Our customers are small textile printers and sign shops who transfer printed paper onto cloth and panels by heat. We need a floor-standing, hand-worked heat press for large sheets.

1. Work: sheets of 700 × 1000 mm, the customers' stock size, pressed whole. Print stops 10 mm short of the edges. Thickness runs from plain cloth to 10 mm panels.
2. Pressing force: at least 4.5 kN, with no place on the sheet under half the average pressure.
3. Heat: 200 °C in normal use, settable to 230 °C, and at 200 °C within 30 minutes of a cold start.
4. Supply: one 230 V, 32 A single-phase socket. There is no compressed air.
5. Cycle: about 60 s under heat. Timing starts by itself when the press is shut, and ends with a sound.
6. If the temperature control fails, the heat must cut off and stay off until someone resets it by hand.
7. Effort: no more than 300 N at the grip, which stays between 900 and 1850 mm above the floor.
8. The hot part stays up unaided and stays shut unaided. If the grip is let go, it moves no faster than 1 m/s.
9. Loading: at least 400 mm of the sheet's 700 mm depth can be laid out clear of the hot part, 700 to 900 mm above the floor.
10. The press stays upright with 200 N on the front edge of the work surface, wherever that surface stands.
11. When shut, it is no more than 1.2 m wide and 1.2 m deep, to pass customers' doors. Mass is at most 240 kg.
12. Volume: 300 a year.

We are a general metalworking firm: machining, sheet work, tube work, welding, grinding and coating. Outside suppliers offer iron and aluminium casting, forging, extrusion, plastics moulding, springs, rubber, textiles, plating, electrical parts and standard hardware.

**Design reasoning**

**What the brief comes to**

I design for 5 kN, which is 7.1 kPa over 0.7 m². The pressing force must close on itself within the base, so that the stand carries only weight. The other cases are a 400 N pull on the grip, 200 N on the edge of the drawn-out bed, and a platen that grows 23×10⁻⁶ × 1000 × 180 = 4 mm in length.

**Getting the sheet out from under the heat**

1. *A hinged head.* A head that rises level needs guides and as much lift at the toggle as at the work. Hinged at the rear and opened 22°, the head rises 336 mm at its front edge for 156 mm of movement at the links.

2. *A bed that slides out 450 mm.* With a fixed bed, the head would have to open about 66° to clear 400 mm of sheet, three times the swing. With the bed out, 445 mm lies ahead of the head's cover. The rest has at least 230 mm of room under the hot face.

3. *Rollers on the bed and in the track mouths.* Rollers carried only by the bed must stay in the tracks at full draw. They would then sit at least 120 mm behind its middle, and pressing would tip it. So each trolley has ball bearings in its track, and a blade that runs over a fixed roller in the track's mouth. At 5 kN the mouth rollers take 1.1 kN each and the four front bearings 0.7 kN each. The rear bearings catch the track's roof when the bed overhangs.

**5 kN from one pair of hands**

4. *A toggle.* At 4.5 kN the moment about the hinge is 4.5 × 0.522 = 2.35 kNm. A plain lever would need 2350 / 300 = 7.8 m. The toggle has a 243 mm crank and 121 mm links, and stops 1.5° past centre, where the lever lands on the arm. The pad's spring-back then holds it shut without a latch.

5. *Pivots.* Shut, the links carry 2.61 kNm / 0.266 m = 9.8 kN, and about 11 kN with the springs' pull less the head's weight. That is 5.5 kN a side, or 22 MPa on a 25 mm bush in 10 mm plate. Lined bushes take this without greasing. The pins' M16 tails are clamped in the outer plates.

6. *Thickness by handwheel.* An M24 × 3 spindle moves the head 16 mm. Its lead angle is 2.5°, so friction holds the setting. Two 15.7 mm guide pins in 16 mm bushes stop the head turning, and their play lets it level itself on the work.

**Holding the head up**

7. *Springs, not a counterweight.* The head, arm and levers weigh about 450 Nm about the hinge (estimate). A weight 400 mm behind it would be 115 kg and break the mass limit. Four extension springs on a 230 mm tail give 4 × 568 N × 0.214 m = 486 Nm when open. They lie level under the bed; laid level behind the press, their 660 mm would break the depth limit.

8. *Two long tension bolts* draw the springs up 213 mm from slack, so nobody has to stretch one by hand. They also trim the balance.

9. *A hydraulic damper* brakes the arm both ways over its whole swing.

**Even heat and even pressure**

10. *A ribbed aluminium hot platen, 50 mm deep on a 15 mm slab.* It weighs about 40 kg and takes 40 × 0.9 × 180 = 6.5 MJ to reach 200 °C, or 18 minutes at 6 kW before losses. A plain plate as stiff lengthwise would be about 31 mm thick and 59 kg, and would need 26 minutes before losses.

11. *Three 2 kW heaters, cast in.* Their twelve legs lie 58 mm apart across the whole face. The current is 6000 / 230 = 26 A.

12. *Pressure at four points.* A 10 mm spreader with two 30 mm ribs bears on studs at ±116 and ±204 mm, not on the middle of the platen. The platen hangs on sleeves with 1.5 mm of end play and 2 mm of side play at the outer holes, so it can grow. Two middle studs locate it.

13. *A 10 mm soft silicone sponge pad under aramid felt.* A stiffer pad would starve the ends of the sheet.

14. *Controls.* A proximity switch starts the timer in the arm's last degree. A separate 290 °C cut-out with hand reset opens the contactor if the relay sticks on.

**A base that takes the bending**

15. The press force bends each track just ahead of its upright: 1.07 kNm / 9.8 cm³ = 109 MPa. The tracks are 50 × 50 × 4 tube in S355. Every pressing repeats this stress beside the upright's weld, where the stronger steel doesn't help, so the weld's fatigue life must be worked out before release.

16. The base stands on a separate stand of 35 mm tube. Its spigots have 3 mm of play all round, which takes up the errors of two weldments.

**Making 300 a year**

- *Plates* (uprights, cheeks, levers, links, trolleys, spreader): laser cut from 10 mm steel. The pivot holes of the uprights and cheeks are finished in line after welding.
- *Stand and base:* sawn stock sections, MIG welded and powder coated.
- *Hot platen:* gravity die cast, because a die holds the heaters in place during pouring. It needs 2° of draft and 3 mm of stock. The face is PTFE coated.
- *Lower platen:* sand cast with level ribs, so it can be faced standing on them.
- *Cover and control box:* laser cut and folded from 1.5 mm sheet.
- *Pins, spindle, yokes:* turned.
- *Handwheel:* sand cast, polished and plated.
- *Pad, felts, rubber:* cut from stock.
- *Bought:* bearings, bushes, damper, feet, heaters, switchgear, conduit and fasteners.

**Assembly**

1. Weld the stand and base. Set the base's spigots in the legs and tighten four set screws.
2. Fit the rear buffers. Hinge the arm and pin the damper.
3. Fit the spreader with its spindle, then the guide pins and handwheel.
4. Build up the hot platen with studs, sensors, felt and cover. Hang it on the spreader, wire it and close the hatch.
5. Press the levers' bushes in flat, build the lever and add the links.
6. Prop the head open, hook on the springs slack, draw them up and lock the bolts.
7. Run in the trolleys. Fit the front buffers, mouth rollers and plugs.
8. Fit and wire the control box.
9. Bolt on the bed with each trolley lined up in its track. Lay on the pad and sheet. Test earthing, insulation and heat spread.

**Check against the brief**

The model that follows doesn't yet have the levers' damper that I call for in point 8, or the cords under the broken spring below. Both hold up its release, and so do the fatigue sums for the tracks' welds and the springs' hooks.

1. Sheet size: met, 700 × 1000 mm. Thickness: met, 0 to 13 mm.
2. Force: to be tested. I expect 5 kN with the head set 6 mm down, and 3 mm of adjustment remains. Evenness: to be tested; the estimate is 4.4 to 8.7 kPa.
3. Temperature range: met, the controller sets up to 260 °C. Warm-up: to be tested, 18 minutes plus losses.
4. Supply: met, 26 A and no air.
5. Timing: met. The proximity switch starts a timer that sets 0 to 999 s, against the 60 s needed, and a buzzer ends it.
6. Cut-off: met, by the separate cut-out and contactor.
7. Effort: to be tested, and marginal; estimates run from 197 to 299 N. The levers carry the grip 945 mm from their pivot. At 808 mm it would take up to 350 N, and 350 × 808 / 945 = 299 N. If the pull measures over 300 N, the crank and links must be resized. The longer levers take the speed of a grip let go clear of the pad to about 0.94 m/s and the shut depth to about 1.15 m, and use some of the springs' margin. Grip height: met, 968 mm shut and 1746 mm open.
8. Stays up: to be tested, 486 Nm from the springs against an estimated 450 Nm. Stays shut: met, 1.5° past centre. Speed: to be tested clear of the pad, about 0.94 m/s; missed if the grip is let go just short of centre at 5 kN. Pad and frame then hold 5 kN × 5 mm / 2 = 12.5 J, of which about 5 J reaches the levers, and these act like 5 kg at the grip: √(2 × 5 / 5) = 1.4 m/s (estimates). A one-way damper must brake the levers as they rise. Its force, and a place for it that stays clear through the levers' 50° swing, are still to be worked out.
9. Loading: met, 445 mm clear and 802 mm high.
10. Stability: met. The push and the overhanging bed tip with about 180 Nm. The other 165 kg, centred over 250 mm behind the front feet, holds with 400 Nm.
11. Size: met, 1075 mm wide and about 1.15 m deep. Mass: met, 210 kg.
12. Volume: not shown yet. The processes suit 300 a year, about six a week, but our hours per press and the suppliers' capacity are still to be worked out.

Trade-offs, and points still open:

- Under 5 kN the bed dips by up to 0.3° (estimate). The head follows within its guides' play.
- A full 400 N pull on the grip gives only about 8 kN (estimate), or 0.1 bar over the whole face. Smaller work gets more.
- With one spring broken, the head sinks on the damper to about 9° (estimate). Nothing retains the broken spring, and its hooks are the most stressed point, at about 950 MPa (estimate). That load rises and falls with each cycle, so the hooks' life needs a fatigue sum too. A steel safety cord must run through each spring, anchored at both ends and long enough for the arm's swing, to catch the pieces. Still to be worked out are its anchors, and how to keep the 86 mm of slack that it has with the head open from catching between the coils.
- At 220 V the heaters give only 5.5 kW.
- The conduit is at its tightest bend with the head open and fully raised. Its radius there has yet to be compared with the maker's limit for repeated bending; if it is too tight, the conduit's length or fittings must change.
- The lower platen's solid seats are hard to feed, so the first casting should be sectioned there.

design.py (build123d, millimetres) builds the pieces and their assembly, and ends with product, the parts list, where each made piece names the folder of its shop programs. Its other words: bodies: what moves as one, the first standing still; joins: how the copies of a body hold; joints: a tree, each at 0 in the pose drawn; flexible: thin and springy; stops: copies that meet at the end of a range; loops: pins that close a linkage; couples: gears, screws, belts and cables; springs: their two ends; cables: drawn only; order: each copy with the way it comes from, and how far; show: about six seconds of the product at work; bends: pressed aside as the other moves; carries: the load of its use; yearly: how many are made in a year; spec: the ratings, loads, sizes and flows of such a product; turn: leaves its place by turning. Part 1 of 3:

FILE: design.py
from math import acos, atan2, cos, degrees, dist, radians, sin, tan

from build123d import *


# Stand
TUBE, TUBE_WALL, TUBE_R = 35, 2, 3
LEG_X, FRAME_W = (-603, 240), 405
RAIL_Z = (117.5, 639.5)
FOOT_D, FOOT_H = 55, 18
PLATE = 10  # all steel plate
LEG_Z = FOOT_H + PLATE
LEG_L = RAIL_Z[1] + TUBE / 2 - LEG_Z
LONG_RAIL_L, SHORT_RAIL_L = LEG_X[1] - LEG_X[0] - TUBE, FRAME_W - TUBE

# Base
BEAM, BEAM_WALL, BEAM_R, BEAM_Z = 50, 4, 6, 720
BASE_REAR, BASE_FRONT = -650, 290
CROSS_X, FRONT_T, FRONT_H = (BASE_REAR + BEAM / 2, 200), 25, 40  # the front beam is a flat bar on edge
INSIDE = FRAME_W - BEAM
MIDDLE_L = CROSS_X[1] - CROSS_X[0] - (BEAM + FRONT_T) / 2
SLOT_X, SLOT_W, SLOT_R = -290, 16, 3
POST_R, POST_L = 1.5, BEAM_Z - BEAM / 2 - LEG_Z - LEG_L  # the posts stand on the legs' ends
SPIGOT_D, SPIGOT_L, SPIGOT_TIP = 25, 45, 5  # 3 mm of play all round in the leg takes the weldments' errors
WELD_NUT_H, POST_SCREW_L = 8, 16  # set screws pinch the spigots

# Toggle: the head arm is drawn shut, about its hinge; the lever along its crank
HINGE, PIVOT = (-562, 932), (-445, 1177)
OPEN, PAST_CENTRE = 22, 0.5  # the crank stops so far past centre, the knee three times as far
WRIST = (407, 25)  # where the links meet the arm
CRANK, KNEE_R, LINK_W = 243, 24, 36
GRIP_AT, GRIP_D, GRIP_BAR_D, GRIP_TAP, TIP_ANGLE, KNEE_ANGLE = (857, 398), 30, 22, 20, 18, 45
WEB_END = 78  # the plate under the knee shaft, along the links
BUSH_D, BUSH_OD, BUSH_FLANGE, BUSH_T, END_PLAY = 25, 28, 35, 1.5, 1.5
JOURNAL_D, JOURNAL_L = BUSH_D - 0.04, PLATE + BUSH_T + END_PLAY
PIN_D, PIN_TAIL, PIN_THREAD, PIN_AF, PIN_HEAD, KNEE_D = 16, 31, 20, 32, 6, 32  # M16 tails, clamped on bare seats
PIN_HOLE, PIN_WASHER_T = PIN_D + 0.1, 3
OUTER_Y = INSIDE / 2 - PLATE / 2  # middle of uprights and links
INNER_Y = OUTER_Y - PLATE - BUSH_T - END_PLAY / 2  # middle of levers and cheeks
OUTER_GAP, INNER_GAP = 2 * OUTER_Y - PLATE, 2 * INNER_Y - PLATE
SLEEVE_BORE, SLEEVE_L = GRIP_BAR_D - 0.5, INNER_GAP - 1
CHEEK_SLOPE, CHEEK_HEEL = 5, 134
TIE_D, TIE_WALL, TIE_X = 30, 3, 150  # the tie stops the opening arm
ARM_TUBE_AT = (72, 2)
SENSOR_AT = (-589, 780)  # starts the timer in the arm's last degree

# Counterbalance
TAIL, TAIL_END, TAIL_R, TAIL_SLOPE = (-3, -230), (-3, -262), 15, 73  # where the springs and the damper meet the arm
SPRING_Y, SPRING_D, SPRING_WIRE = (54, 120), 50, 6
SPRING_COILS, SPRING_FREE = 58, 448  # wound 0.3 open, so without initial tension; three of the four still hold the head about 9 degrees open
TAIL_PIN_D, TAIL_PIN_L, HOOK_GROOVE = 25, 124, (7, 2)
ANCHOR, YOKE_Y, YOKE_L = (155, BEAM_Z + (FRONT_H - BEAM) / 2), sum(SPRING_Y) / 2, 88  # a yoke to each pair of springs
TENSION_L, TENSION_HOLE = 300, 13.5  # its bolt draws them up from slack, sets the balance and is locked to the beam
DAMPER_AT, DAMPER_D, DAMPER_ROD, DAMPER_BODY = (-187, 670), 22, 10, 200  # brakes the arm both ways over its whole swing
DAMPER_EYE, DAMPER_PIN = (20, 14, 25), (10, 16)  # eye: outside, width, reach; shoulder screw: diameter, length
DAMPER_LUG, DAMPER_LUG_END = (22, 78, 22), 15  # holds the damper clear of the sagging springs
DAMPER_Y = -(INNER_GAP / 2 + INSIDE / 2 - DAMPER_LUG[2] - DAMPER_PIN[1]) / 2

# Head: heights from the hot face
DEPTH, WIDTH = 700, 1000
REACH, DROP = 522, 130.6  # middle of the hot face from the hinge
SLAB, RIB_TOP, RIB, BOSS_D, HOT_CORNER = 15, 50, 11, 30, 6
DRAFT, STOCK = 2, 3  # of the castings
BOSS_X, BOSS_PITCH, SENSOR_BOSS = 116, 204, 24
STUD_L, STUD_DEPTH = 75, 20
HEATER_D, HEATER_Z, HEATER_PITCH, HEATER_Y, HEATER_BEND = 8, SLAB / 2, 58, 430, 16  # cast in
HEATER_X = (-4 * HEATER_PITCH, 0, 4 * HEATER_PITCH)
END_BOSS, HEATER_TOP, CAP_TOP = (36, 20), 30, 47  # the heaters' ends turn up through bosses and stay below the ribs
SENSOR_Z, (CUTOUT_AT, EARTH_AT, PROBE_AT) = 32, [(k * HEATER_PITCH, 360) for k in (-3, -1, 1)]  # on low bosses under the hatch
COVER_D, COVER_W, COVER_T, COVER_R, COVER_TOP = 745, 1075, 1.5, 4, 78
BEVEL, BEVEL_L, SKIRT, CORNER_GAP, RELIEF = 60, 44, 30, 0.2, 1
VENT_L, VENT_W, VENT_PITCH, VENTS = 30, 3, 38, (26, 17)
COVER_FLAT = [size / 2 - COVER_R - COVER_T - BEVEL_L * cos(radians(BEVEL)) for size in (COVER_D, COVER_W)]
HARNESS_AT, EARTH_COVER, GLAND_HOLE, SMALL_GLAND_HOLE = (-280, 105), (-200, 40), 25.3, 12.3
HATCH_Y, HATCH_CUT, HATCH, EARTH_HATCH = 393, (660, 146), (684, 190), (0, -60)  # over the terminals, the probe and the cut-out's button
HATCH_SCREWS = [(x, y) for x in (-250, 20, 250) for y in (-85, 85)]
WASHER_T, LARGE_WASHER_T = 2.5, 3
SPACER_D, SPACER_WALL, SPACER_L = 16, 1.5, COVER_TOP - COVER_T - LARGE_WASHER_T - WASHER_T - RIB_TOP
FLOAT_L, FLOAT_HOLE, LOCATING_HOLE = COVER_T + PLATE + 1.5, 20, 16.5  # the platen hangs on sleeves, free to grow with the heat
LOCATING_L = SPACER_L + LARGE_WASHER_T + FLOAT_L  # the middle studs only locate it, so the outer four take the pressure
INSULATION_T = 12
SPREADER, SPREADER_TOP = (280, 456), COVER_TOP + PLATE  # outline
SPINE_X, SPINE_L, SPINE_H, SPINE_FLAT, SPINE_END = 28, 440, 30, 120, 6  # two ribs on the spreader
BRIDGE_W, BRIDGE_T, BRIDGE_TOP = 60, 25, 40  # top from the hinge
GUIDE_Y, GUIDE_AF, GUIDE_BUSH = 122, 27, (16, 18)  # the guide pins carry the tilted head sideways
GUIDE_D = GUIDE_BUSH[0] - 0.3  # the play lets the head level itself
GUIDE_TAIL, GUIDE_THREAD = 23, 15  # M10
LOWER, RAISE = 9, 7  # range of the pressure adjuster; 6 down gives 5 kN on the bare pad
THRUST, THRUST_T, RACE_T = (20, 35, 10), 2.75, 3.5  # the head hangs on a 51104 bearing and is pressed through a hardened washer
TIP_PLAY, TIP_HOLE = 1.3, 23  # the spreader neither pinches the spindle nor leans on it
TIP_D, TIP_L = THRUST[0] - 0.04, THRUST[2] + PLATE + THRUST_T + TIP_PLAY
SPINDLE_D, SPINDLE_PITCH, SPINDLE_Z, HUB_Z = 24, 3, SPREADER_TOP + THRUST_T + TIP_PLAY, 184
STEM_D, STEM_FLAT, SET_SCREW_Z = 16, 6.5, 12
RIM_R, RIM_D, RIM_Z, HUB_D, HUB_L, SPOKE_T = 53.5, 16, 32, 38, 38, 10
STUDS = [(x, k * BOSS_PITCH) for x in (-BOSS_X, BOSS_X) for k in (-1, 0, 1)]
OUTER_STUDS, MIDDLE_STUDS = [at for at in STUDS if at[1]], [at for at in STUDS if not at[1]]
HOT_RIBS = [k * BOSS_X for k in (-2, -1, 1, 2)]
RESTS = [(x, y) for x in (-BOSS_X, BOSS_X) for y in (-478, 478)]  # keep the cover's ends off the wires
TERMINALS = [(x + s * 1.5 * HEATER_PITCH, HEATER_Y + HEATER_BEND) for x in HEATER_X for s in (-1, 1)]

# Bed: heights from the top of the lower platen
BED_X, BED_Z, BED_RIM, BED_CORNER = 350, 790, 18, 3
BED_IN, TRAVEL = HINGE[0] + REACH - BED_X, 450
BED_SLAB, BED_RIB, BED_DEEP, CELL, CELLS, BED_LEVEL = 8, 14, 42, 80, 8, 900  # ribs across, at full depth over BED_LEVEL
PAD_T, PAD_OVER, SHEET_T = 10, 30, 2
HANDLE_D, HANDLE_W, HANDLE_OUT, HANDLE_R, HANDLE_Z = 25, 340, 60, 30, -15
HANDLE_TAP, LUG = 16, (30, 34, 24)
LUG_X, HANDLE_SLOT = (CELLS * CELL - BED_RIB) / 2 + 1, (34, 12)  # the handle's screws seat on flats behind the front rib
HANDLE_SLOTS = [(LUG_X - HANDLE_SLOT[1] / 2, s * (HANDLE_W / 2 - 2)) for s in (-1, 1)]

# Drawer: x from the middle of the bed, z from the middle of the tracks
CARRIAGE, CARRIAGE_X, CARRIAGE_Y, CARRIAGE_SLOT = (50, 110), (-2.5 * CELL, 2.5 * CELL), 40, (15, 9)  # each trolley is lined up in its track, then bolted
SEATS = [(x, s * FRAME_W / 2) for s in (-1, 1) for x in CARRIAGE_X]
SEAT_Z, SEAT_CUT, SEAT_TAP = PLATE - BED_DEEP, [size + 8 for size in CARRIAGE], 18
SEAT_SCREWS = [(x, y + s * CARRIAGE_Y) for x, y in SEATS for s in (-1, 1)]
TROLLEY, TROLLEY_H, NECK_X, BLADE_END = (-565, -190), 38, -244, 320  # a deep tail in the track and a blade under the bed
AXLE_D, ROLLER_D, ROLLER_W, AXLE_L, CLIP_Y, CLIP_D, CLIP_W = 17, 35, 10, 37.6, 16.5, 16.2, 1.1
AXLE_FIT, AXLE_Z = 0.012, BEAM_WALL + (ROLLER_D - BEAM) / 2  # m5 in the 6003 bearings
AXLES = [(-520, -AXLE_Z - 1.3), (-232, AXLE_Z)]  # the front rollers run on the floor; the roof catches the rear ones when the bed overhangs
WEAR_X, WEAR_D, WEAR_H, WEAR_STEM, WEAR_FIT = (-550, -203), 20, 15, (10, 4.8), 0.08  # acetal pads steer it
BEARER_X, BEARER = 266, (12, 32, 15)  # a track roller in each mouth bears the blade wherever the bed stands
BEARER_SPACER_L, BLADE_Z = (BEAM - BEARER[2]) / 2 - BEAM_WALL, AXLE_Z + BEARER[1] / 2
MOUTH_PLUG, MOUTH_PLUG_OUT = BEAM - 2 * BEAM_WALL + 1, 3  # keeps fingers and lint from that roller
BUFFER_D, BUFFER_BORE, BUFFER_L, STOP_PIN_D = 26, 7.5, 36, 8  # rubber buffers inside the tracks, on flush pins
STOP_AT = [(BED_X + BED_IN + TROLLEY[0] - BUFFER_D / 2, 0), (BED_X + BED_IN + TRAVEL + TROLLEY[1] + BUFFER_D / 2, -6)]

# Control box: from the middle of its lower rear edge
BOX_AT, BOX_D, BOX_H, BOX_T = (-602, 0, 1026), 122, 210, 1.5
TOOTHED_T, LUG_T = 1, 1.7  # toothed washers, as tightened, bite through the coat at each earth point and box screw
BOX_GAP = 1  # to each upright, filled with washers
BOX_W, BOX_FLAT, BOX_SLOPE, BOX_LIP = OUTER_GAP - 2 * (BOX_T + BOX_GAP), 29, 28, 20
BOX_SCREWS = [(92, 97), (57, 29)]
CONTROLLER_Y, CONTROLLER, CONTROLLER_CUT, LAMP_AT, LAMP_HOLE = -40, 80, 76, (-18, 47), 8.2
BREAKER_AT, BREAKER_CUT, FUSE_AT = (36, 150), (38, 36), (25, 75)
BREAKER_SCREWS = [(x, y) for x in (-9.5, 9.5) for y in (-26.2, 26.2)]
RELAY_Y, CONTACTOR_Y, UNIT_Z, UNIT_SCREWS = -120, 40, 75, 56
HARNESS_BOX, CORD_AT, SENSOR_CORD_AT, EARTH_BOX, EARTH_LID = (105, 100), (25, 120), (25, 70), (80, 105), (60, 110)
EARTH_LOOP = (55, 150, 45)  # the cord's earth core comes to its lug in a wide, slack loop
FITTING_H = 38  # of the conduit's fittings
LID_SCREWS = [(y, z) for y in (-140, 140) for z in (12, BOX_H - 12)]

PITCH = {4: 0.7, 5: 0.8, 6: 1, 8: 1.25, 10: 1.5, 12: 1.75, 16: 2, 24: 3}
BASE = (Align.CENTER, Align.CENTER, Align.MIN)
TOP = (Align.CENTER, Align.CENTER, Align.MAX)
SIDES = (-1, 1)


def polar(start, length, angle):
    return start[0] + length * cos(radians(angle)), start[1] + length * sin(radians(angle))


def heading(start, end):
    return degrees(atan2(end[1] - start[1], end[0] - start[0]))


def on_arm(point, angle):
    return polar(HINGE, dist((0, 0), point), heading((0, 0), point) + angle)


def corner(a, b, opposite):
    return degrees(acos((a * a + b * b - opposite * opposite) / (2 * a * b)))


LINK = round(dist(PIVOT, on_arm(WRIST, 0)) - CRANK, 1)
WRIST_OPEN = on_arm(WRIST, OPEN)
LEVER_OPEN = heading(PIVOT, WRIST_OPEN) + corner(CRANK, dist(PIVOT, WRIST_OPEN), LINK)
LEVER_SHUT = heading(PIVOT, on_arm(WRIST, 0)) - PAST_CENTRE
KNEE, KNEE_REACH = polar(PIVOT, CRANK, LEVER_OPEN), dist(HINGE, polar(PIVOT, CRANK, LEVER_SHUT))
KNEE_SHUT = polar((0, 0), KNEE_REACH, heading((0, 0), WRIST) + corner(dist((0, 0), WRIST), KNEE_REACH, LINK))  # on the arm


def cheek_top(x):
    """The cheek's upper edge; the lever's knee lands on it just past centre."""
    return KNEE_SHUT[1] - KNEE_R / cos(radians(CHEEK_SLOPE)) - (x - KNEE_SHUT[0]) * tan(radians(CHEEK_SLOPE))


GUIDE_L = BRIDGE_TOP + DROP - SPREADER_TOP + LOWER
TIE_AT = on_arm(polar((TIE_X, cheek_top(TIE_X)), TIE_D / 2, 90 - CHEEK_SLOPE), OPEN)
TAIL_OPEN = on_arm(TAIL, OPEN)
HOOK_REACH = TAIL_PIN_D / 2 - HOOK_GROOVE[1] + SPRING_WIRE / 2
SPRING_L = round(dist(TAIL_OPEN, ANCHOR) + 2 * HOOK_REACH, 2)
DAMPER_END = on_arm(TAIL_END, OPEN)


def rounded(*corners):
    """A closed outline through (x, y, corner radius)."""
    with BuildSketch() as outline:
        with BuildLine():
            FilletPolyline(*[c[:2] for c in corners], radius=[c[2] for c in corners], close=True)
        make_face()
    return outline.sketch


def turned(*profile):
    """A round body about z through (radius, z)."""
    with BuildPart() as body:
        with BuildSketch(Plane.XZ):
            Polygon(*profile, align=None)
        revolve(axis=Axis.Z)
    return body.part


def hexagon(flats, z, height):
    with BuildPart() as body:
        with BuildSketch(Plane.XY.offset(z)):
            RegularPolygon(flats / 2, 6, major_radius=False)
        extrude(amount=height)
    return body.part


def ring(bore, outside, height, z=0):
    return turned((bore / 2, z), (outside / 2, z), (outside / 2, z + height), (bore / 2, z + height))


def drill_depth(d, depth):
    return round(depth + 1.5 * PITCH[d] + 0.5, 1)


def tapped(d, depth):
    """A blind thread down from z = 0, with its core hole."""
    core, end = (d - PITCH[d]) / 2, -drill_depth(d, depth)
    return turned((0, 1), (d / 2, 1), (d / 2, -depth), (core, -depth), (core, end), (0, end))


def square_tube(size, wall, radius, length):
    with BuildPart() as tube:
        with BuildSketch():
            RectangleRounded(size, size, radius)
            RectangleRounded(size - 2 * wall, size - 2 * wall, radius - wall, mode=Mode.SUBTRACT)
        extrude(amount=length)
    return tube.part


def plate(outline, holes, thickness=PLATE):
    """A flat piece about its middle plane, with holes (x, y, diameter)."""
    with BuildPart() as piece:
        with BuildSketch(Plane.XY.offset(-thickness / 2)):
            add(outline)
            for x, y, d in holes:
                with Locations((x, y)):
                    Circle(d / 2, mode=Mode.SUBTRACT)
        extrude(amount=thickness)
    return piece.part


# Stand and base

def make_rail(length):
    return square_tube(TUBE, TUBE_WALL, TUBE_R, length)


def make_leg():
    with BuildPart() as leg:
        add(make_rail(LEG_L))
        with Locations(Pos(-TUBE / 2, 0, RAIL_Z[1] - LEG_Z) * Rot(0, -90, 0)):
            Hole(5.5, TUBE_WALL)
    return leg.part


def make_foot_plate():
    return plate(RectangleRounded(TUBE, TUBE, TUBE_R), [(0, 0, 10)])


SPIGOT = [(SPIGOT_D / 2 - SPIGOT_TIP, -SPIGOT_L), (SPIGOT_D / 2, SPIGOT_TIP - SPIGOT_L), (SPIGOT_D / 2, 0)]


def make_post():
    with BuildPart() as post:
        with BuildSketch():
            RectangleRounded(TUBE, TUBE, POST_R)
        extrude(amount=POST_L)
        add(turned((0, -SPIGOT_L), *SPIGOT, (0, 0)))
    return post.part


def make_beam(length):
    return square_tube(BEAM, BEAM_WALL, BEAM_R, length)


def make_cross_beam():
    with BuildPart() as beam:
        add(make_beam(INSIDE))
        with Locations(Pos(0, BEAM / 2, INSIDE / 2) * Rot(-90, 0, 0)):  # for the earth terminal
            Hole(2.5, BEAM_WALL)
    return beam.part


def make_front_beam():
    return plate(Rectangle(FRONT_H, INSIDE), [(0, s * YOKE_Y, TENSION_HOLE) for s in SIDES], FRONT_T)


def make_damper_lug():
    return plate(Pos(0, -DAMPER_LUG_END) * Rectangle(*DAMPER_LUG[:2], align=(Align.CENTER, Align.MIN)), [(0, 0, 8)], DAMPER_LUG[2])


TRACK_HOLES = [*[(*at, STOP_PIN_D) for at in STOP_AT], (BEARER_X, AXLE_Z, BEARER[0] + 0.1)]


def make_track():
    """Lies along x; the trolley's blade runs in the slot."""
    with BuildPart() as track:
        add(Pos(BASE_REAR) * Rot(0, 90, 0) * make_beam(BASE_FRONT - BASE_REAR))
        with BuildSketch():
            with Locations((BASE_FRONT, 0)):
                RectangleRounded(2 * (BASE_FRONT - SLOT_X), SLOT_W, SLOT_R)
        extrude(amount=BEAM, mode=Mode.SUBTRACT)
        for x, z, d in TRACK_HOLES:
            with Locations(Pos(x, 0, z) * Rot(90, 0, 0)):
                Hole(d / 2)
    return track.part


def make_mouth_plug():
    notch = Pos(0, BLADE_Z - 1) * Rectangle(SLOT_W, BEAM, align=(Align.CENTER, Align.MIN))
    return plate(RectangleRounded(MOUTH_PLUG, MOUTH_PLUG, 2.5) - notch, [])


def make_buffer():
    return ring(BUFFER_BORE, BUFFER_D, BUFFER_L, -BUFFER_L / 2)


def upright_holes(sensor):
    screws = [(BOX_AT[0] + x, BOX_AT[2] + z, 5.5) for x, z in BOX_SCREWS]
    return [(*HINGE, PIN_HOLE), (*PIVOT, PIN_HOLE), *screws] + [(*SENSOR_AT, 12)] * sensor


def make_upright(sensor=False):
    step, top, foot = BASE_REAR + BEAM, BEAM_Z + BEAM / 2, BEAM_Z - 15
    outline = rounded((-618, top, 1), (step, top, 0.5), (step, foot, 2), (-465, foot, 2), (-460, 930, 300), (-394, 1196, 32),
                      (-482, 1208, 15), (-573, 1032, 5), (-606, 1012, 50))
    return plate(outline, upright_holes(sensor))


def make_tie():
    return ring(TIE_D - 2 * TIE_WALL, TIE_D, OUTER_GAP)


TAIL_GROOVES = sorted(INNER_GAP / 2 + PLATE - y for y in SPRING_Y)
YOKE_GROOVES = [YOKE_L / 2 + y - YOKE_Y for y in SPRING_Y]


def make_hook_pin(length, grooves):
    """A bar with a groove for each spring's hook."""
    with BuildPart() as pin:
        Cylinder(TAIL_PIN_D / 2, length, align=BASE)
        chamfer(pin.edges().filter_by(GeomType.CIRCLE), 1)
        for z in grooves:
            add(ring(TAIL_PIN_D - 2 * HOOK_GROOVE[1], TAIL_PIN_D, HOOK_GROOVE[0], z - HOOK_GROOVE[0] / 2), mode=Mode.SUBTRACT)
    return pin.part


def make_tail_pin():
    """Welded into the cheek by its end at z = 0."""
    return make_hook_pin(TAIL_PIN_L, TAIL_GROOVES)


def make_yoke():
    with BuildPart() as yoke:
        add(make_hook_pin(YOKE_L, YOKE_GROOVES))
        with Locations(Pos(0, 0, YOKE_L / 2) * Rot(0, 90, 0)):
            Hole(6)
    return yoke.part

def make_spring():
    r = (SPRING_D - SPRING_WIRE) / 2
    with BuildPart() as spring:
        add(ring(SPRING_D - 2 * SPRING_WIRE, SPRING_D, SPRING_L - 4 * r + SPRING_WIRE, 2 * r - SPRING_WIRE / 2))
        for z, way in ((r, 1), (SPRING_L - r, -1)):
            with BuildSketch(Plane.XY.offset(z)):
                with Locations((r, 0)):
                    Circle(SPRING_WIRE / 2)
            revolve(axis=Axis((0, 0, z), (0, way, 0)), revolution_arc=245)
            with Locations(Pos(-0.7 * r, 0, z + 0.9 * way * r) * Rot(0, 90, 0)):
                Cylinder(SPRING_WIRE / 2 - 0.5, 0.6 * r)
        Box(2 * SPRING_D, 2 * SPRING_D, SPRING_L, align=BASE, mode=Mode.INTERSECT)
    return spring.part


# Arm and toggle

CHEEK_HOLES = [(0, 0, BUSH_OD), (*WRIST, BUSH_OD), (*TAIL, TAIL_PIN_D + 0.2), (*TAIL_END, 8)]
LEVER_HOLES = [(0, 0, BUSH_OD), (CRANK, 0, BUSH_OD), (*GRIP_AT, 10.5)]
LINK_HOLES = [(0, 0, PIN_HOLE), (LINK, 0, PIN_HOLE)]
BRIDGE_HOLES = [(0, 0, SPINDLE_D), *[(0, s * GUIDE_Y, GUIDE_BUSH[1]) for s in SIDES]]

def make_cheek():
    nose, low = REACH + BRIDGE_W / 2 + 4, SPREADER_TOP - DROP + RAISE  # the lower edge stops the rising head
    back, front, tip = TAIL[0] - TAIL_PIN_D, TAIL_END[0] + TAIL_R, TAIL_END[1] - TAIL_R
    throat = front + (low - tip) / tan(radians(TAIL_SLOPE))
    outline = rounded((-32, 36, 30), (back, tip, 20), (front, tip, TAIL_R), (throat, low, 50), (435, low, 50), (nose, 8, 12), (nose, BRIDGE_TOP + 2, 8),
                      (350, cheek_top(350), 200), (CHEEK_HEEL, cheek_top(CHEEK_HEEL), 6), (118, 36, 10))
    return plate(outline, CHEEK_HOLES)


def make_bridge():
    return plate(Rectangle(BRIDGE_W, INNER_GAP), BRIDGE_HOLES, BRIDGE_T)


def make_lever():
    knee = (CRANK + KNEE_R * tan(radians(KNEE_ANGLE / 2)), -KNEE_R)
    tip = [polar(polar(GRIP_AT, 16, TIP_ANGLE), 16, TIP_ANGLE + 90 * s) for s in SIDES]
    outline = rounded((-KNEE_R, KNEE_R, 22), (-KNEE_R, -KNEE_R, 22), (*knee, KNEE_R), (*polar(knee, 170, KNEE_ANGLE), 400), (497, 263, 170),
                      (*tip[0], 15), (*tip[1], 15), (483, 293, 190), (343, 112, 350), (180, KNEE_R, 250))
    return plate(outline, LEVER_HOLES)


def make_link():
    return plate(SlotCenterPoint((LINK / 2, 0), (LINK, 0), LINK_W), LINK_HOLES)


def pivot_end(z):
    """From the root of a journal at z: the journal, then the threaded tail that the outer plate is clamped on."""
    step, end = z + JOURNAL_L, z + JOURNAL_L + PIN_TAIL
    return [(JOURNAL_D / 2, z), (JOURNAL_D / 2, step - 0.5), (JOURNAL_D / 2 - 0.5, step), (PIN_D / 2, step), (PIN_D / 2, end - 1.4), (PIN_D / 2 - 1.4, end)]


KNEE_HALF = OUTER_GAP / 2 - JOURNAL_L
KNEE_END = [(KNEE_D / 2, KNEE_HALF - 0.5), (KNEE_D / 2 - 0.5, KNEE_HALF), *pivot_end(KNEE_HALF)]
GUIDE_END = GUIDE_L + GUIDE_TAIL
GUIDE_PROFILE = [(GUIDE_D / 2, 0), (GUIDE_D / 2, GUIDE_L), (5, GUIDE_L), (5, GUIDE_END - 1), (4, GUIDE_END)]


def make_headed_pin(profile, flats):
    with BuildPart() as pin:
        add(turned((0, 0), *profile, (0, profile[-1][1])))
        add(hexagon(flats, 0, -PIN_HEAD))
    return pin.part


def make_knee_shaft():
    with BuildPart() as shaft:
        add(turned((0, 0), (KNEE_D / 2, 0), *KNEE_END, (0, KNEE_END[-1][1])))
        mirror(about=Plane.XY)
    return shaft.part


def make_web():
    return plate(RectangleRounded(WEB_END - KNEE_D / 2, 2 * KNEE_HALF - 16, 2), [])


def make_grip_bar():
    with BuildPart() as bar:
        Cylinder(GRIP_BAR_D / 2, INNER_GAP)
        chamfer(bar.edges().filter_by(GeomType.CIRCLE), 0.5)
        with Locations(Pos(0, 0, INNER_GAP / 2), Pos(0, 0, -INNER_GAP / 2) * Rot(180, 0, 0)):
            add(tapped(10, GRIP_TAP), mode=Mode.SUBTRACT)
    return bar.part


def make_grip_sleeve():
    return ring(SLEEVE_BORE, GRIP_D, SLEEVE_L, -SLEEVE_L / 2)


# Head

STEM_Z, SPINDLE_THREAD, SPINDLE_TAP, FLAT_L = HUB_Z - SPINDLE_Z, 60, 21, 12
SPINDLE_TIP = [(TIP_D / 2 - 0.5, -TIP_L), (TIP_D / 2, 0.5 - TIP_L), (TIP_D / 2, 0), (SPINDLE_D / 2, 0)]
SPINDLE_TOP = [(SPINDLE_D / 2, STEM_Z - 2), (SPINDLE_D / 2 - 2, STEM_Z), (STEM_D / 2 - 0.02, STEM_Z),
               (STEM_D / 2 - 0.02, STEM_Z + HUB_L - 1), (STEM_D / 2 - 1.02, STEM_Z + HUB_L)]
SPREADER_HOLES = [(0, 0, TIP_HOLE), *[(0, s * GUIDE_Y, 10.1) for s in SIDES]]


def make_spindle():
    with BuildPart() as spindle:
        add(turned((0, -TIP_L), *SPINDLE_TIP, *SPINDLE_TOP, (0, STEM_Z + HUB_L)))
        with Locations(Pos(0, 0, -TIP_L) * Rot(180, 0, 0)):
            add(tapped(10, SPINDLE_TAP), mode=Mode.SUBTRACT)
        with Locations((STEM_FLAT + 2, 0, STEM_Z + SET_SCREW_Z)):  # flat for the set screw
            Box(4, STEM_D, FLAT_L, mode=Mode.SUBTRACT)
    return spindle.part


def handwheel_casting(stock=0):
    """Parts in the middle of the rim; finger ripples round the rim, three spokes dished down to the hub."""
    lean = tan(radians(DRAFT))
    with BuildPart() as wheel:
        with Locations((0, 0, RIM_Z)):
            Torus(RIM_R, RIM_D / 2)
            with PolarLocations(RIM_R, 18, 10):
                Sphere(RIM_D / 2 + 1, rotation=(90, 0, 0))
        add(turned((0, -stock), (HUB_D / 2 - (RIM_Z + stock) * lean, -stock), (HUB_D / 2, RIM_Z),
                   (HUB_D / 2 - (HUB_L + stock - RIM_Z) * lean, HUB_L + stock), (0, HUB_L + stock)))
        with BuildPart(mode=Mode.PRIVATE) as spoke:
            for x, deep in ((10, 22), (RIM_R, 4)):
                with BuildSketch(Plane.YZ.offset(x)):
                    side = SPOKE_T / 2
                    Polygon((side, RIM_Z), (side - 0.3, RIM_Z + 3), (0.3 - side, RIM_Z + 3), (-side, RIM_Z),
                            (1.5 - side, RIM_Z - deep), (side - 1.5, RIM_Z - deep), align=None)
            loft(ruled=True)
        with PolarLocations(0, 3, 60):
            add(spoke.part)
    return wheel.part


def make_handwheel():
    with BuildPart() as wheel:
        add(handwheel_casting())
        Hole(STEM_D / 2)
        with Locations(Pos(HUB_D / 2, 0, SET_SCREW_Z) * Rot(0, 90, 0)):
            Hole(4, HUB_D / 2)
    return wheel.part


def float_holes():
    """A close hole and a slot locate the platen; the four outer holes are wide."""
    with BuildSketch() as holes:
        with Locations(MIDDLE_STUDS[0]):
            Circle(LOCATING_HOLE / 2)
        with Locations(MIDDLE_STUDS[1]):
            SlotOverall(FLOAT_HOLE, LOCATING_HOLE)
        with Locations(*OUTER_STUDS):
            Circle(FLOAT_HOLE / 2)
    return holes.sketch


def make_spreader():
    return plate(RectangleRounded(*SPREADER, 20) - float_holes(), SPREADER_HOLES)


def make_spine():
    half = [(SPINE_L / 2, 0, 0.5), (SPINE_L / 2, SPINE_END, 2), (SPINE_FLAT / 2, SPINE_H, 50)]
    return plate(rounded(*half, *[(-x, y, r) for x, y, r in half[::-1]]), [])


def heater_path():
    """Four legs along y, both ends at the far side."""
    a, b, r = 1.5 * HEATER_PITCH, 0.5 * HEATER_PITCH, HEATER_PITCH / 2
    with BuildLine(Plane.XY.offset(HEATER_Z)) as path:
        for s in SIDES:
            Line((s * a, HEATER_Y), (s * a, -HEATER_Y))
            ThreePointArc((s * a, -HEATER_Y), (s * HEATER_PITCH, -HEATER_Y - r), (s * b, -HEATER_Y))
            Line((s * b, -HEATER_Y), (s * b, HEATER_Y))
        ThreePointArc((-b, HEATER_Y), (0, HEATER_Y + r), (b, HEATER_Y))
    return path.wire()


def make_heater():
    with BuildPart() as heater:
        with BuildSketch(Plane.XZ.offset(-HEATER_Y)):
            with Locations((1.5 * HEATER_PITCH, HEATER_Z)):
                Circle(HEATER_D / 2)
        sweep(path=heater_path())
        with BuildSketch(Plane.XZ.offset(-HEATER_Y)):
            with Locations(*[(s * 1.5 * HEATER_PITCH, HEATER_Z) for s in SIDES]):
                Circle(HEATER_D / 2)
        revolve(axis=Axis((0, HEATER_Y, HEATER_Z + HEATER_BEND), (1, 0, 0)), revolution_arc=90)
        with Locations(*[(x, y, HEATER_Z + HEATER_BEND) for x, y in TERMINALS[2:4]]):
            Cylinder(HEATER_D / 2, HEATER_TOP - HEATER_Z - HEATER_BEND, align=BASE)
        with Locations(*[(x, y, HEATER_TOP) for x, y in TERMINALS[2:4]]):
            Cylinder(6, CAP_TOP - HEATER_TOP, align=BASE)  # M4 terminal in its ceramic cap
    return heater.part


def pockets(bays, z, depth):
    """The room between a casting's ribs, from their cast tops at z to the slab."""
    with BuildPart() as sand:
        with BuildSketch(Plane.XY.offset(z)) as plan:
            add(bays)
            fillet(plan.vertices(), 8)
        extrude(amount=depth, taper=DRAFT)
        fillet(sand.edges().group_by(Axis.Z)[0 if depth < 0 else -1], 3)
    return sand.part


SENSORS, END_BOSSES = [CUTOUT_AT, EARTH_AT, PROBE_AT], [(x, y - HEATER_D) for x, y in TERMINALS]


def hot_platen_casting(stock=0):
    """A slab with a rim, four ribs along it and three across."""
    with BuildSketch() as bays:
        Rectangle(DEPTH - 2 * RIB, WIDTH - 2 * RIB)
        with Locations(*[(x, 0) for x in HOT_RIBS]):
            Rectangle(RIB, WIDTH, mode=Mode.SUBTRACT)
        with GridLocations(0, BOSS_PITCH, 1, 3):
            Rectangle(DEPTH, RIB, mode=Mode.SUBTRACT)
        with Locations(*STUDS, *RESTS):
            Circle(BOSS_D / 2, mode=Mode.SUBTRACT)
    sand = pockets(bays.sketch, RIB_TOP + STOCK, SLAB - RIB_TOP - STOCK)
    with BuildPart() as platen:
        with BuildSketch(Plane.XY.offset(-stock)):
            RectangleRounded(DEPTH + 2 * stock, WIDTH + 2 * stock, HOT_CORNER + stock)
        extrude(amount=RIB_TOP + 2 * stock, taper=DRAFT if stock else 0)
        add(sand, mode=Mode.SUBTRACT)
        with BuildSketch(Plane.XY.offset(SLAB)), Locations(*SENSORS):
            Circle(SENSOR_BOSS / 2)
        extrude(amount=SENSOR_Z + stock - SLAB, taper=DRAFT)
        fillet(platen.edges(Select.LAST).group_by(Axis.Z)[0], 3)
        with BuildSketch(Plane.XY.offset(SLAB)), Locations(*END_BOSSES):
            SlotOverall(*END_BOSS, rotation=90)
        extrude(amount=HEATER_TOP - SLAB, taper=DRAFT)
        fillet(platen.edges(Select.LAST).group_by(Axis.Z)[0], 3)
    return platen.part


HOT_TAPS = [(STUDS, RIB_TOP, 12, STUD_DEPTH + 3), (RESTS, RIB_TOP, 10, STUD_DEPTH + 2),
            ([PROBE_AT], SENSOR_Z, 6, 20), ([EARTH_AT], SENSOR_Z, 5, 12), ([CUTOUT_AT], SENSOR_Z, 4, 9)]


def heater_set():
    heater = make_heater()
    return [Pos(x) * heater for x in HEATER_X]


def make_hot_platen():
    casting, heaters = hot_platen_casting(), heater_set()
    with BuildPart() as platen:
        add(casting)
        add(heaters, mode=Mode.SUBTRACT)
        for places, z, d, depth in HOT_TAPS:
            with Locations(*[(*at, z) for at in places]):
                add(tapped(d, depth), mode=Mode.SUBTRACT)
    return platen.part


def make_spacer(length):
    return ring(SPACER_D - 2 * SPACER_WALL, SPACER_D, length)


def make_insulation():
    """Glass-fibre needle felt, with openings for spacers, terminals and sensors."""
    holes = [(*at, d) for places, d in ((STUDS + [(0, 0)], 32), (RESTS, 20), (TERMINALS, 38), (SENSORS, 70)) for at in places]
    return plate(RectangleRounded(DEPTH, WIDTH, 5), holes, INSULATION_T)


def make_hatch():
    return plate(RectangleRounded(*HATCH, 5), [(*EARTH_HATCH, 5.5), *[(*at, 4) for at in HATCH_SCREWS]], COVER_T)


COVER_HOLES = [(0, 0, 46), *[(0, s * GUIDE_Y, 30) for s in SIDES], (*HARNESS_AT, GLAND_HOLE), (*EARTH_COVER, 5.5),
               *[(x, HATCH_Y + y, 2.7) for x, y in HATCH_SCREWS]]


def bevel_outline(half, vents):
    """The slotted bevel laid flat, x down the slope; it widens to meet its neighbours at the corners."""
    far = half + COVER_R * sin(radians(BEVEL)) + BEVEL_L * cos(radians(BEVEL)) - CORNER_GAP
    edge = [(0, half - RELIEF), (RELIEF, half - RELIEF), (2 * RELIEF, far - (BEVEL_L - 3 * RELIEF) * cos(radians(BEVEL)) - RELIEF), (BEVEL_L, far)]
    with BuildSketch() as bevel:
        Polygon(*[(x, -y) for x, y in edge], *edge[::-1], align=None)
        with Locations((BEVEL_L / 2, 0)), GridLocations(0, VENT_PITCH, 1, vents):
            SlotOverall(VENT_L, VENT_W, mode=Mode.SUBTRACT)
    return bevel.sketch, far


def cover_side(half, vents):
    bevel, far = bevel_outline(half, vents)
    skirt = Rectangle(SKIRT, 2 * far, align=(Align.MIN, Align.CENTER))
    here = Location()
    with BuildPart() as side:
        for angle, wide, outline, length in ((BEVEL, half - RELIEF, bevel, BEVEL_L), (90 - BEVEL, far, skirt, SKIRT)):
            with BuildSketch(Plane(here * Plane.YZ.location)):
                Rectangle(2 * wide, COVER_T, align=(Align.CENTER, Align.MIN))
            revolve(axis=Axis((0, 0, -COVER_R), (0, 1, 0)).located(here), revolution_arc=angle)
            here = here * Pos(0, 0, -COVER_R) * Rot(0, angle, 0) * Pos(0, 0, COVER_R)
            with BuildSketch(Plane(here)):
                add(outline)
            extrude(amount=COVER_T)
            here = here * Pos(length)
    return side.part


def cover_top():
    """With a bend relief at each corner."""
    a, b = COVER_FLAT
    reliefs = GridLocations(2 * a, 2 * b, 2, 2) * Rectangle(2 * RELIEF, 2 * RELIEF)
    return Rectangle(2 * a, 2 * b) - reliefs - float_holes() - Pos(0, HATCH_Y) * RectangleRounded(*HATCH_CUT, 10)


def make_cover():
    """About the underside of its top."""
    a, b = COVER_FLAT
    top, front, flank = plate(cover_top(), COVER_HOLES, COVER_T), cover_side(b, VENTS[0]), cover_side(a, VENTS[1])
    with BuildPart() as cover:
        add(Pos(0, 0, COVER_T / 2) * top)
        with PolarLocations(a, 2):
            add(front)
        with PolarLocations(b, 2, 90):
            add(flank)
    return cover.part


# Bed

def lower_platen_casting(stock=0):
    """A slab with level ribs: nine across, one along the middle and one over each trolley. The solid seats carry the risers."""
    length = CELLS * CELL + BED_RIB
    with BuildSketch() as bays:
        with GridLocations(CELL, 0, CELLS, 1):
            Rectangle(CELL - BED_RIB, WIDTH - 24)
        with GridLocations(0, FRAME_W / 2, 1, 3):
            Rectangle(DEPTH, BED_RIB, mode=Mode.SUBTRACT)
        with Locations(*SEATS):
            Rectangle(CELL, CARRIAGE[1] - 4, mode=Mode.SUBTRACT)
    sand = pockets(bays.sketch, -BED_DEEP - STOCK, BED_DEEP + STOCK - BED_SLAB)
    with BuildPart() as platen:
        with BuildSketch(Plane.XY.offset(stock)):
            RectangleRounded(DEPTH + 2 * stock, WIDTH + 2 * stock, BED_CORNER + stock)
        extrude(amount=-BED_RIM - stock, taper=1 if stock else 0)
        with BuildSketch(Plane.XY.offset(-BED_RIM)):
            Rectangle(length + 4, WIDTH - 50)
        with BuildSketch(Plane.XY.offset(-BED_DEEP - STOCK)):
            Rectangle(length, BED_LEVEL)
        loft(ruled=True)
        fillet(platen.edges(Select.LAST).filter_by(Axis.Y).group_by(Axis.Z)[-1], 3)
        if not stock:
            split(bisect_by=Plane.XY.offset(-BED_DEEP))
        with BuildSketch(Plane.XY.offset(1 - BED_RIM)):  # lugs for the handle
            with Locations(*[(DEPTH / 2 + 2, s * HANDLE_W / 2) for s in SIDES]):
                RectangleRounded(*LUG[:2], 2, align=(Align.MAX, Align.CENTER))
        extrude(amount=BED_RIM - 1 - LUG[2], taper=1)
        add(sand, mode=Mode.SUBTRACT)
    return platen.part


def make_lower_platen():
    casting = lower_platen_casting()
    with BuildPart() as platen:
        add(casting)
        with Locations(*[(*at, SEAT_Z) for at in SEATS]):
            Box(*SEAT_CUT, BED_DEEP, align=TOP, mode=Mode.SUBTRACT)
        with Locations((DEPTH / 2, 0)):
            Box(STOCK, WIDTH, BED_DEEP, align=(Align.MIN, Align.CENTER, Align.MAX), mode=Mode.SUBTRACT)
        with BuildSketch(Plane.XY.offset(-BED_SLAB)), Locations(*HANDLE_SLOTS):
            SlotOverall(*HANDLE_SLOT, rotation=90)
        extrude(amount=-BED_DEEP, mode=Mode.SUBTRACT)
        with Locations(*[Pos(LUG_X, s * HANDLE_W / 2, HANDLE_Z) * Rot(0, 90, 0) for s in SIDES]):
            Cylinder(4.5, DEPTH / 2 - LUG_X, align=BASE, mode=Mode.SUBTRACT)
        with Locations(*[Pos(*at, SEAT_Z) * Rot(180, 0, 0) for at in SEAT_SCREWS]):
            add(tapped(8, SEAT_TAP), mode=Mode.SUBTRACT)
    return platen.part


def make_pad(thickness):
    return plate(RectangleRounded(DEPTH + PAD_OVER, WIDTH, 2), [], thickness)


def make_handle():
    with BuildPart() as handle:
        with BuildLine():
            FilletPolyline((0, -HANDLE_W / 2), (HANDLE_OUT, -HANDLE_W / 2), (HANDLE_OUT, HANDLE_W / 2), (0, HANDLE_W / 2), radius=HANDLE_R)
        with BuildSketch(Plane.YZ):
            with Locations((-HANDLE_W / 2, 0)):
                Circle(HANDLE_D / 2)
        sweep()
        with Locations(*[Pos(0, s * HANDLE_W / 2) * Rot(0, -90, 0) for s in SIDES]):
            add(tapped(8, HANDLE_TAP), mode=Mode.SUBTRACT)
    return handle.part


CARRIAGE_Z = BED_Z - BED_DEEP


def make_carriage():
    slots = [Pos(0, s * CARRIAGE_Y) * SlotOverall(*CARRIAGE_SLOT, rotation=90) for s in SIDES]
    return plate(RectangleRounded(CARRIAGE[0], CARRIAGE[1] + 4, 3) - slots, [])


def make_trolley():
    """The jaws at its rear end squeeze the rubber buffer as they pass it, and keep the bed home."""
    (rear, front), low, top, r = TROLLEY, TROLLEY_H / 2, CARRIAGE_Z - BEAM_Z, BUFFER_D / 2
    jaw = [(rear - 2 * r, low, 1), (rear - 2 * r, r + 2, 1), (rear - r - 5, r - 0.6, 3), (rear - r + 3, r + 1.3, 8), (rear, 6, 8)]
    outline = rounded(*jaw, *[(x, -z, radius) for x, z, radius in jaw[::-1]], (front, -low, 4), (front, BLADE_Z, 4), (BLADE_END, BLADE_Z, 4),
                      (BLADE_END, top, 1), (NECK_X, top, 1), (NECK_X, low, 3))
    return plate(outline, [*[(*at, AXLE_D) for at in AXLES], *[(x, 0, WEAR_STEM[0]) for x in WEAR_X]])

WEAR_R = (WEAR_STEM[0] + WEAR_FIT) / 2
WEAR_PROFILE = [(WEAR_R - 0.5, -WEAR_STEM[1]), (WEAR_R, 0.5 - WEAR_STEM[1]), (WEAR_R, 0), (WEAR_D / 2, 0)]


def make_wear_pad():
    return turned((0, -WEAR_STEM[1]), *WEAR_PROFILE, (WEAR_D / 2, WEAR_H), (0, WEAR_H))


def make_axle():
    with BuildPart() as axle:
        Cylinder((AXLE_D + AXLE_FIT) / 2, AXLE_L)
        chamfer(axle.edges().filter_by(GeomType.CIRCLE), 0.3)
        for z in (CLIP_Y, -CLIP_Y - CLIP_W):
            add(ring(CLIP_D, AXLE_D + 1, CLIP_W, z), mode=Mode.SUBTRACT)
    return axle.part


# Control box

MID = BOX_T / 2
FACE_TOP = (BOX_FLAT, BOX_H - MID)

FACE_L = (BOX_D - MID - BOX_FLAT) / cos(radians(BOX_SLOPE))
BOX_LINE = [(MID, BOX_LIP), (MID, MID), (BOX_D - MID, MID), polar(FACE_TOP, FACE_L, -BOX_SLOPE), FACE_TOP, (MID, BOX_H - MID), (MID, BOX_H - BOX_LIP)]
FACE = Pos(FACE_TOP[0], 0, FACE_TOP[1]) * Rot(0, BOX_SLOPE, 0) * Pos(FACE_L / 2, 0, MID)


def on_floor(x, y):
    return Pos(x, y, 0) * Rot(180, 0, 0)


def on_front(y, z):
    return Pos(BOX_D, y, z) * Rot(0, 90, 0)


def on_rear(y, z):
    return Pos(0, y, z) * Rot(0, -90, 0)


UNIT_HOLES = [on_front(y, UNIT_Z + s * UNIT_SCREWS / 2) for y in (RELAY_Y, CONTACTOR_Y) for s in SIDES]
SHELL_HOLES = [(on_floor(*CORD_AT), GLAND_HOLE), (on_floor(*SENSOR_CORD_AT), SMALL_GLAND_HOLE), (on_floor(*EARTH_BOX), 5.5),
               (on_front(*HARNESS_BOX), GLAND_HOLE), (FACE * Pos(*LAMP_AT), LAMP_HOLE),
               *[(at, 4.5) for at in UNIT_HOLES], *[(on_rear(*at), 2.7) for at in LID_SCREWS]]


def make_box_shell():
    with BuildPart() as shell:
        with BuildSketch(Plane.XZ):
            with BuildLine():
                FilletPolyline(*BOX_LINE, radius=1.5 * BOX_T)
            trace(line_width=BOX_T)
        extrude(amount=BOX_W / 2, both=True)
        with Locations(FACE * Pos(0, CONTROLLER_Y)):
            Box(CONTROLLER_CUT, CONTROLLER_CUT, 4 * BOX_T, mode=Mode.SUBTRACT)
        for at, d in SHELL_HOLES:
            with Locations(at):
                Hole(d / 2, 2 * BOX_T)
    return shell.part


def make_box_side(breaker=False):
    holes = [(*at, 6.4) for at in BOX_SCREWS]
    with BuildSketch() as outline:
        Polygon(*BOX_LINE[1:-1], align=None)
        offset(amount=MID, kind=Kind.INTERSECTION)
        fillet(outline.vertices(), 2 * BOX_T)
        if breaker:
            with Locations(BREAKER_AT):
                Rectangle(*BREAKER_CUT, mode=Mode.SUBTRACT)
            holes += [(*FUSE_AT, SMALL_GLAND_HOLE), *[(BREAKER_AT[0] + x, BREAKER_AT[1] + z, 3.4) for x, z in BREAKER_SCREWS]]
    return plate(outline.sketch, holes, BOX_T)


def make_box_lid():
    """Vented behind the relay's heat sink."""
    with BuildSketch() as outline:
        RectangleRounded(BOX_W + 2 * BOX_T, BOX_H, 2, align=(Align.CENTER, Align.MIN))
        with Locations((0, BOX_H / 2)), GridLocations(14, 100, 22, 2):
            SlotOverall(40, 4, rotation=90, mode=Mode.SUBTRACT)
    return plate(outline.sketch, [(*EARTH_LID, 5.5), *[(*at, 4) for at in LID_SCREWS]], BOX_T)


# Bought parts

def make_screw(d, length, head_d, head_h, dome=0, sunk=False):
    """Socket screw; dome rounds a button or pan head."""
    tip = [(0, -length), (d / 2 - 0.12 * d, -length), (d / 2, 0.12 * d - length)]
    head = [(d / 2, -head_h), (head_d / 2, 0), (0, 0)] if sunk else [(d / 2, 0), (head_d / 2, 0), (head_d / 2, head_h), (0, head_h)]
    with BuildPart() as screw:
        add(turned(*tip, *head))
        if dome:
            fillet(screw.edges().group_by(Axis.Z)[-1], dome)
        add(hexagon(0.6 * d, 0 if sunk else head_h, -0.55 * head_h), mode=Mode.SUBTRACT)
    return screw.part


def make_bolt(d, length, flats, head_h):
    with BuildPart() as bolt:
        Cylinder(d / 2, length, align=TOP)
        add(hexagon(flats, 0, head_h))
    return bolt.part


def make_nut(d, flats, height, z=0):
    with BuildPart() as nut:
        add(hexagon(flats, z, height))
        Hole(d / 2)
    return nut.part


def make_dome_nut(d, height, depth):
    flats = 1.5 * d
    with BuildPart() as nut:
        Cylinder(0.475 * flats, height, align=BASE)
        fillet(nut.edges().sort_by(Axis.Z)[-1], 0.455 * flats)
        add(hexagon(flats, 0, 0.8 * d))
        Cylinder(d / 2, depth, align=BASE, mode=Mode.SUBTRACT)
    return nut.part


def make_bush(bore, outside, flange):
    return turned((bore / 2, -PLATE), (outside / 2, -PLATE), (outside / 2, 0), (flange / 2, 0), (flange / 2, BUSH_T), (bore / 2, BUSH_T))


def damper_half(d, length, bore=0):
    """An eye at the origin, with the tube or the rod along x."""
    outside, width, reach = DAMPER_EYE
    with BuildPart() as half:
        with BuildSketch(Plane.XY.offset(-width / 2)):
            Circle(outside / 2)
            Rectangle(reach, 0.8 * outside, align=(Align.MIN, Align.CENTER))
            Circle(DAMPER_PIN[0] / 2 + 0.05, mode=Mode.SUBTRACT)
        extrude(amount=width)
        with Locations(Pos(reach) * Rot(0, 90, 0)):
            Cylinder(d / 2, length, align=BASE)
            if bore:
                add(Pos(0, 0, 5) * Cylinder(bore / 2, length, align=BASE, mode=Mode.PRIVATE), mode=Mode.SUBTRACT)
    return half.part


def make_shoulder_screw(d, length):
    """ISO 7379, M8; z = 0 is the face that it seats on."""
    with BuildPart() as screw:
        add(turned((0, -13), (4, -13), (4, 0), (d / 2, 0), (d / 2, length), (8, length), (8, length + 7), (0, length + 7)))
        add(hexagon(5, length + 7, -4), mode=Mode.SUBTRACT)
    return screw.part


def make_stop_pin():
    """A spring pin as long as the track is wide; its slot lies in the line of the knock."""
    with BuildPart() as pin:
        Cylinder(STOP_PIN_D / 2, BEAM, align=TOP)
        chamfer(pin.edges().filter_by(GeomType.CIRCLE), 1.8, 0.75)
        Hole(STOP_PIN_D / 2 - 1.5)
        with Locations((0, -STOP_PIN_D / 2)):
            Box(0.96, STOP_PIN_D, BEAM, align=TOP, mode=Mode.SUBTRACT)
    return pin.part


def make_circlip():
    with BuildPart() as clip:
        add(ring(CLIP_D, 20.5, 1))
        Box(3.3, 20, 4, align=(Align.CENTER, Align.MAX, Align.CENTER), mode=Mode.SUBTRACT)
    return clip.part


def make_foot():
    with BuildPart() as foot:
        Cylinder(FOOT_D / 2, FOOT_H, align=TOP)
        fillet(foot.edges().filter_by(GeomType.CIRCLE), 6)
        Cylinder(5, 30, align=BASE)
    return foot.part


def make_tube_plug():
    with BuildPart() as plug:
        add(square_tube(BEAM - 2 * BEAM_WALL + 0.08, 1.5, BEAM_R - BEAM_WALL, -16))
        with BuildSketch():
            RectangleRounded(BEAM, BEAM, BEAM_R)
        extrude(amount=3)
    return plug.part


def make_gland(thread, flats, height, bore):
    with BuildPart() as gland:
        add(ring(bore, thread, 8, -8))
        add(make_nut(bore, flats, 0.64 * height))
        add(ring(bore, 0.9 * flats, height))
    return gland.part


def make_unit(size, terminals, screws=(), d=4):
    """A switchgear block that stands on z = 0, with screw terminals on top and tapped holes below."""
    with BuildPart() as unit:
        Box(*size, align=BASE)
        for at in terminals:
            with Locations((*at, size[2])):
                Cylinder(3.5, 3, align=BASE)
        for at in screws:
            with Locations(at):
                Cylinder(d / 2, 10, align=BASE, mode=Mode.SUBTRACT)
    return unit.part


UNIT_FEET = [(s * UNIT_SCREWS / 2, 0) for s in SIDES]
RELAY_POLES = [(x, y) for x in (-22, 22) for y in (-12.7, 12.7)]
CONTACTOR_POLES = [(x, y) for x in (-30, 30) for y in (-14, 0, 14)]
BREAKER_POLES = [(x, y) for x in (-9.5, 9.5) for y in (-24, 24)]
CONTROLLER_POLES = [(x, y) for x in (-28, 28) for y in (-24, -12, 0, 12, 24)]
UNIT_H, SINK_H, BREAKER_H, CONTROLLER_H, FUSE_L = 73, 50, 47, 60, 32


def make_relay():
    """On its heat sink, whose fins stand upright in the box."""
    with BuildPart() as relay:
        add(make_unit((125, 70, SINK_H), (), UNIT_FEET))
        with Locations((0, 0, 23)), GridLocations(0, 40, 1, 2), Locations(*[(0, 0, 8 * k) for k in range(-2, 3)]):
            Box(125, 30, 6, mode=Mode.SUBTRACT)
        add(Pos(0, 0, SINK_H) * make_unit((60, 45, UNIT_H - SINK_H), RELAY_POLES))
    return relay.part


def make_breaker():
    with BuildPart() as breaker:
        add(Rot(180, 0, 0) * make_unit((38, 63.5, BREAKER_H), BREAKER_POLES, BREAKER_SCREWS, 3))
        Box(BREAKER_CUT[0] - 1, BREAKER_CUT[1] - 1, 3, align=BASE)
        with Locations(Rot(25, 0, 0)):
            Box(30, 6, 18, align=BASE)
    return breaker.part


WINDOWS = [(-14, 20, 38), (10, 9, 30)]  # temperature and time: place, height, width


def make_controller():
    with BuildPart() as case:
        Box(CONTROLLER, CONTROLLER, 5, align=BASE)
        chamfer(case.edges().group_by(Axis.Z)[-1], 1.5)
        add(Rot(180, 0, 0) * make_unit((CONTROLLER_CUT - 0.6, CONTROLLER_CUT - 0.6, CONTROLLER_H), CONTROLLER_POLES))
        with Locations((27, 0, 5)), GridLocations(0, 16, 1, 4):
            Box(7, 10, 1.2)
        with Locations((-4, 0, 5)):
            Box(48, 56, 2, mode=Mode.SUBTRACT)
        add(make_controller_clamp(), mode=Mode.SUBTRACT)
    return case.part


def make_display():
    with BuildPart() as display:
        for x, high, wide in WINDOWS:
            with Locations((x, 0, 4)):
                Box(high, wide, 0.6, align=BASE)
    return display.part


def make_controller_clamp():
    with BuildPart() as clamp:
        with BuildSketch(Plane.XY.offset(-BOX_T)):
            Rectangle(CONTROLLER, CONTROLLER)
            Rectangle(CONTROLLER_CUT - 0.6, CONTROLLER_CUT - 0.6, mode=Mode.SUBTRACT)
        extrude(amount=-8)
        with Locations((0, 0, -BOX_T - 6)), GridLocations(0, CONTROLLER_CUT - 0.6, 1, 2):  # barbs that catch in the case's notches
            Box(12, 1.2, 2, align=TOP)
    return clamp.part


def make_stud_part(thread, length, body_d, height):
    """A round unit on a threaded stem: lamp, fuse holder, cut-out, thermocouple."""
    return turned((0, -length), (thread / 2, -length), (thread / 2, 0), (body_d / 2, 0), (body_d / 2, height), (0, height))


def make_lug():
    with BuildPart() as lug:
        with BuildSketch():
            SlotCenterPoint((6, 0), (12, 0), 9.5)
            Circle(2.65, mode=Mode.SUBTRACT)
        extrude(amount=LUG_T)
        with Locations(Pos(10, 0, 2.75) * Rot(0, 90, 0)):
            Cylinder(2.75, 8, align=BASE)
    return lug.part


def make_mains_plug():
    return turned((0, 0), (12, 0), (18, 30), (31, 45), (31, 95), (28, 95), (28, 140), (0, 140))


# Places

def tilt(at, angle=0, y=0):
    return Pos(at[0], y, at[1]) * Rot(0, -angle, 0)


def outward(place, side, y):
    """On the place's y axis, z pointing to that side."""
    return place * Pos(0, side * y, 0) * Rot(-90 * side, 0, 0)
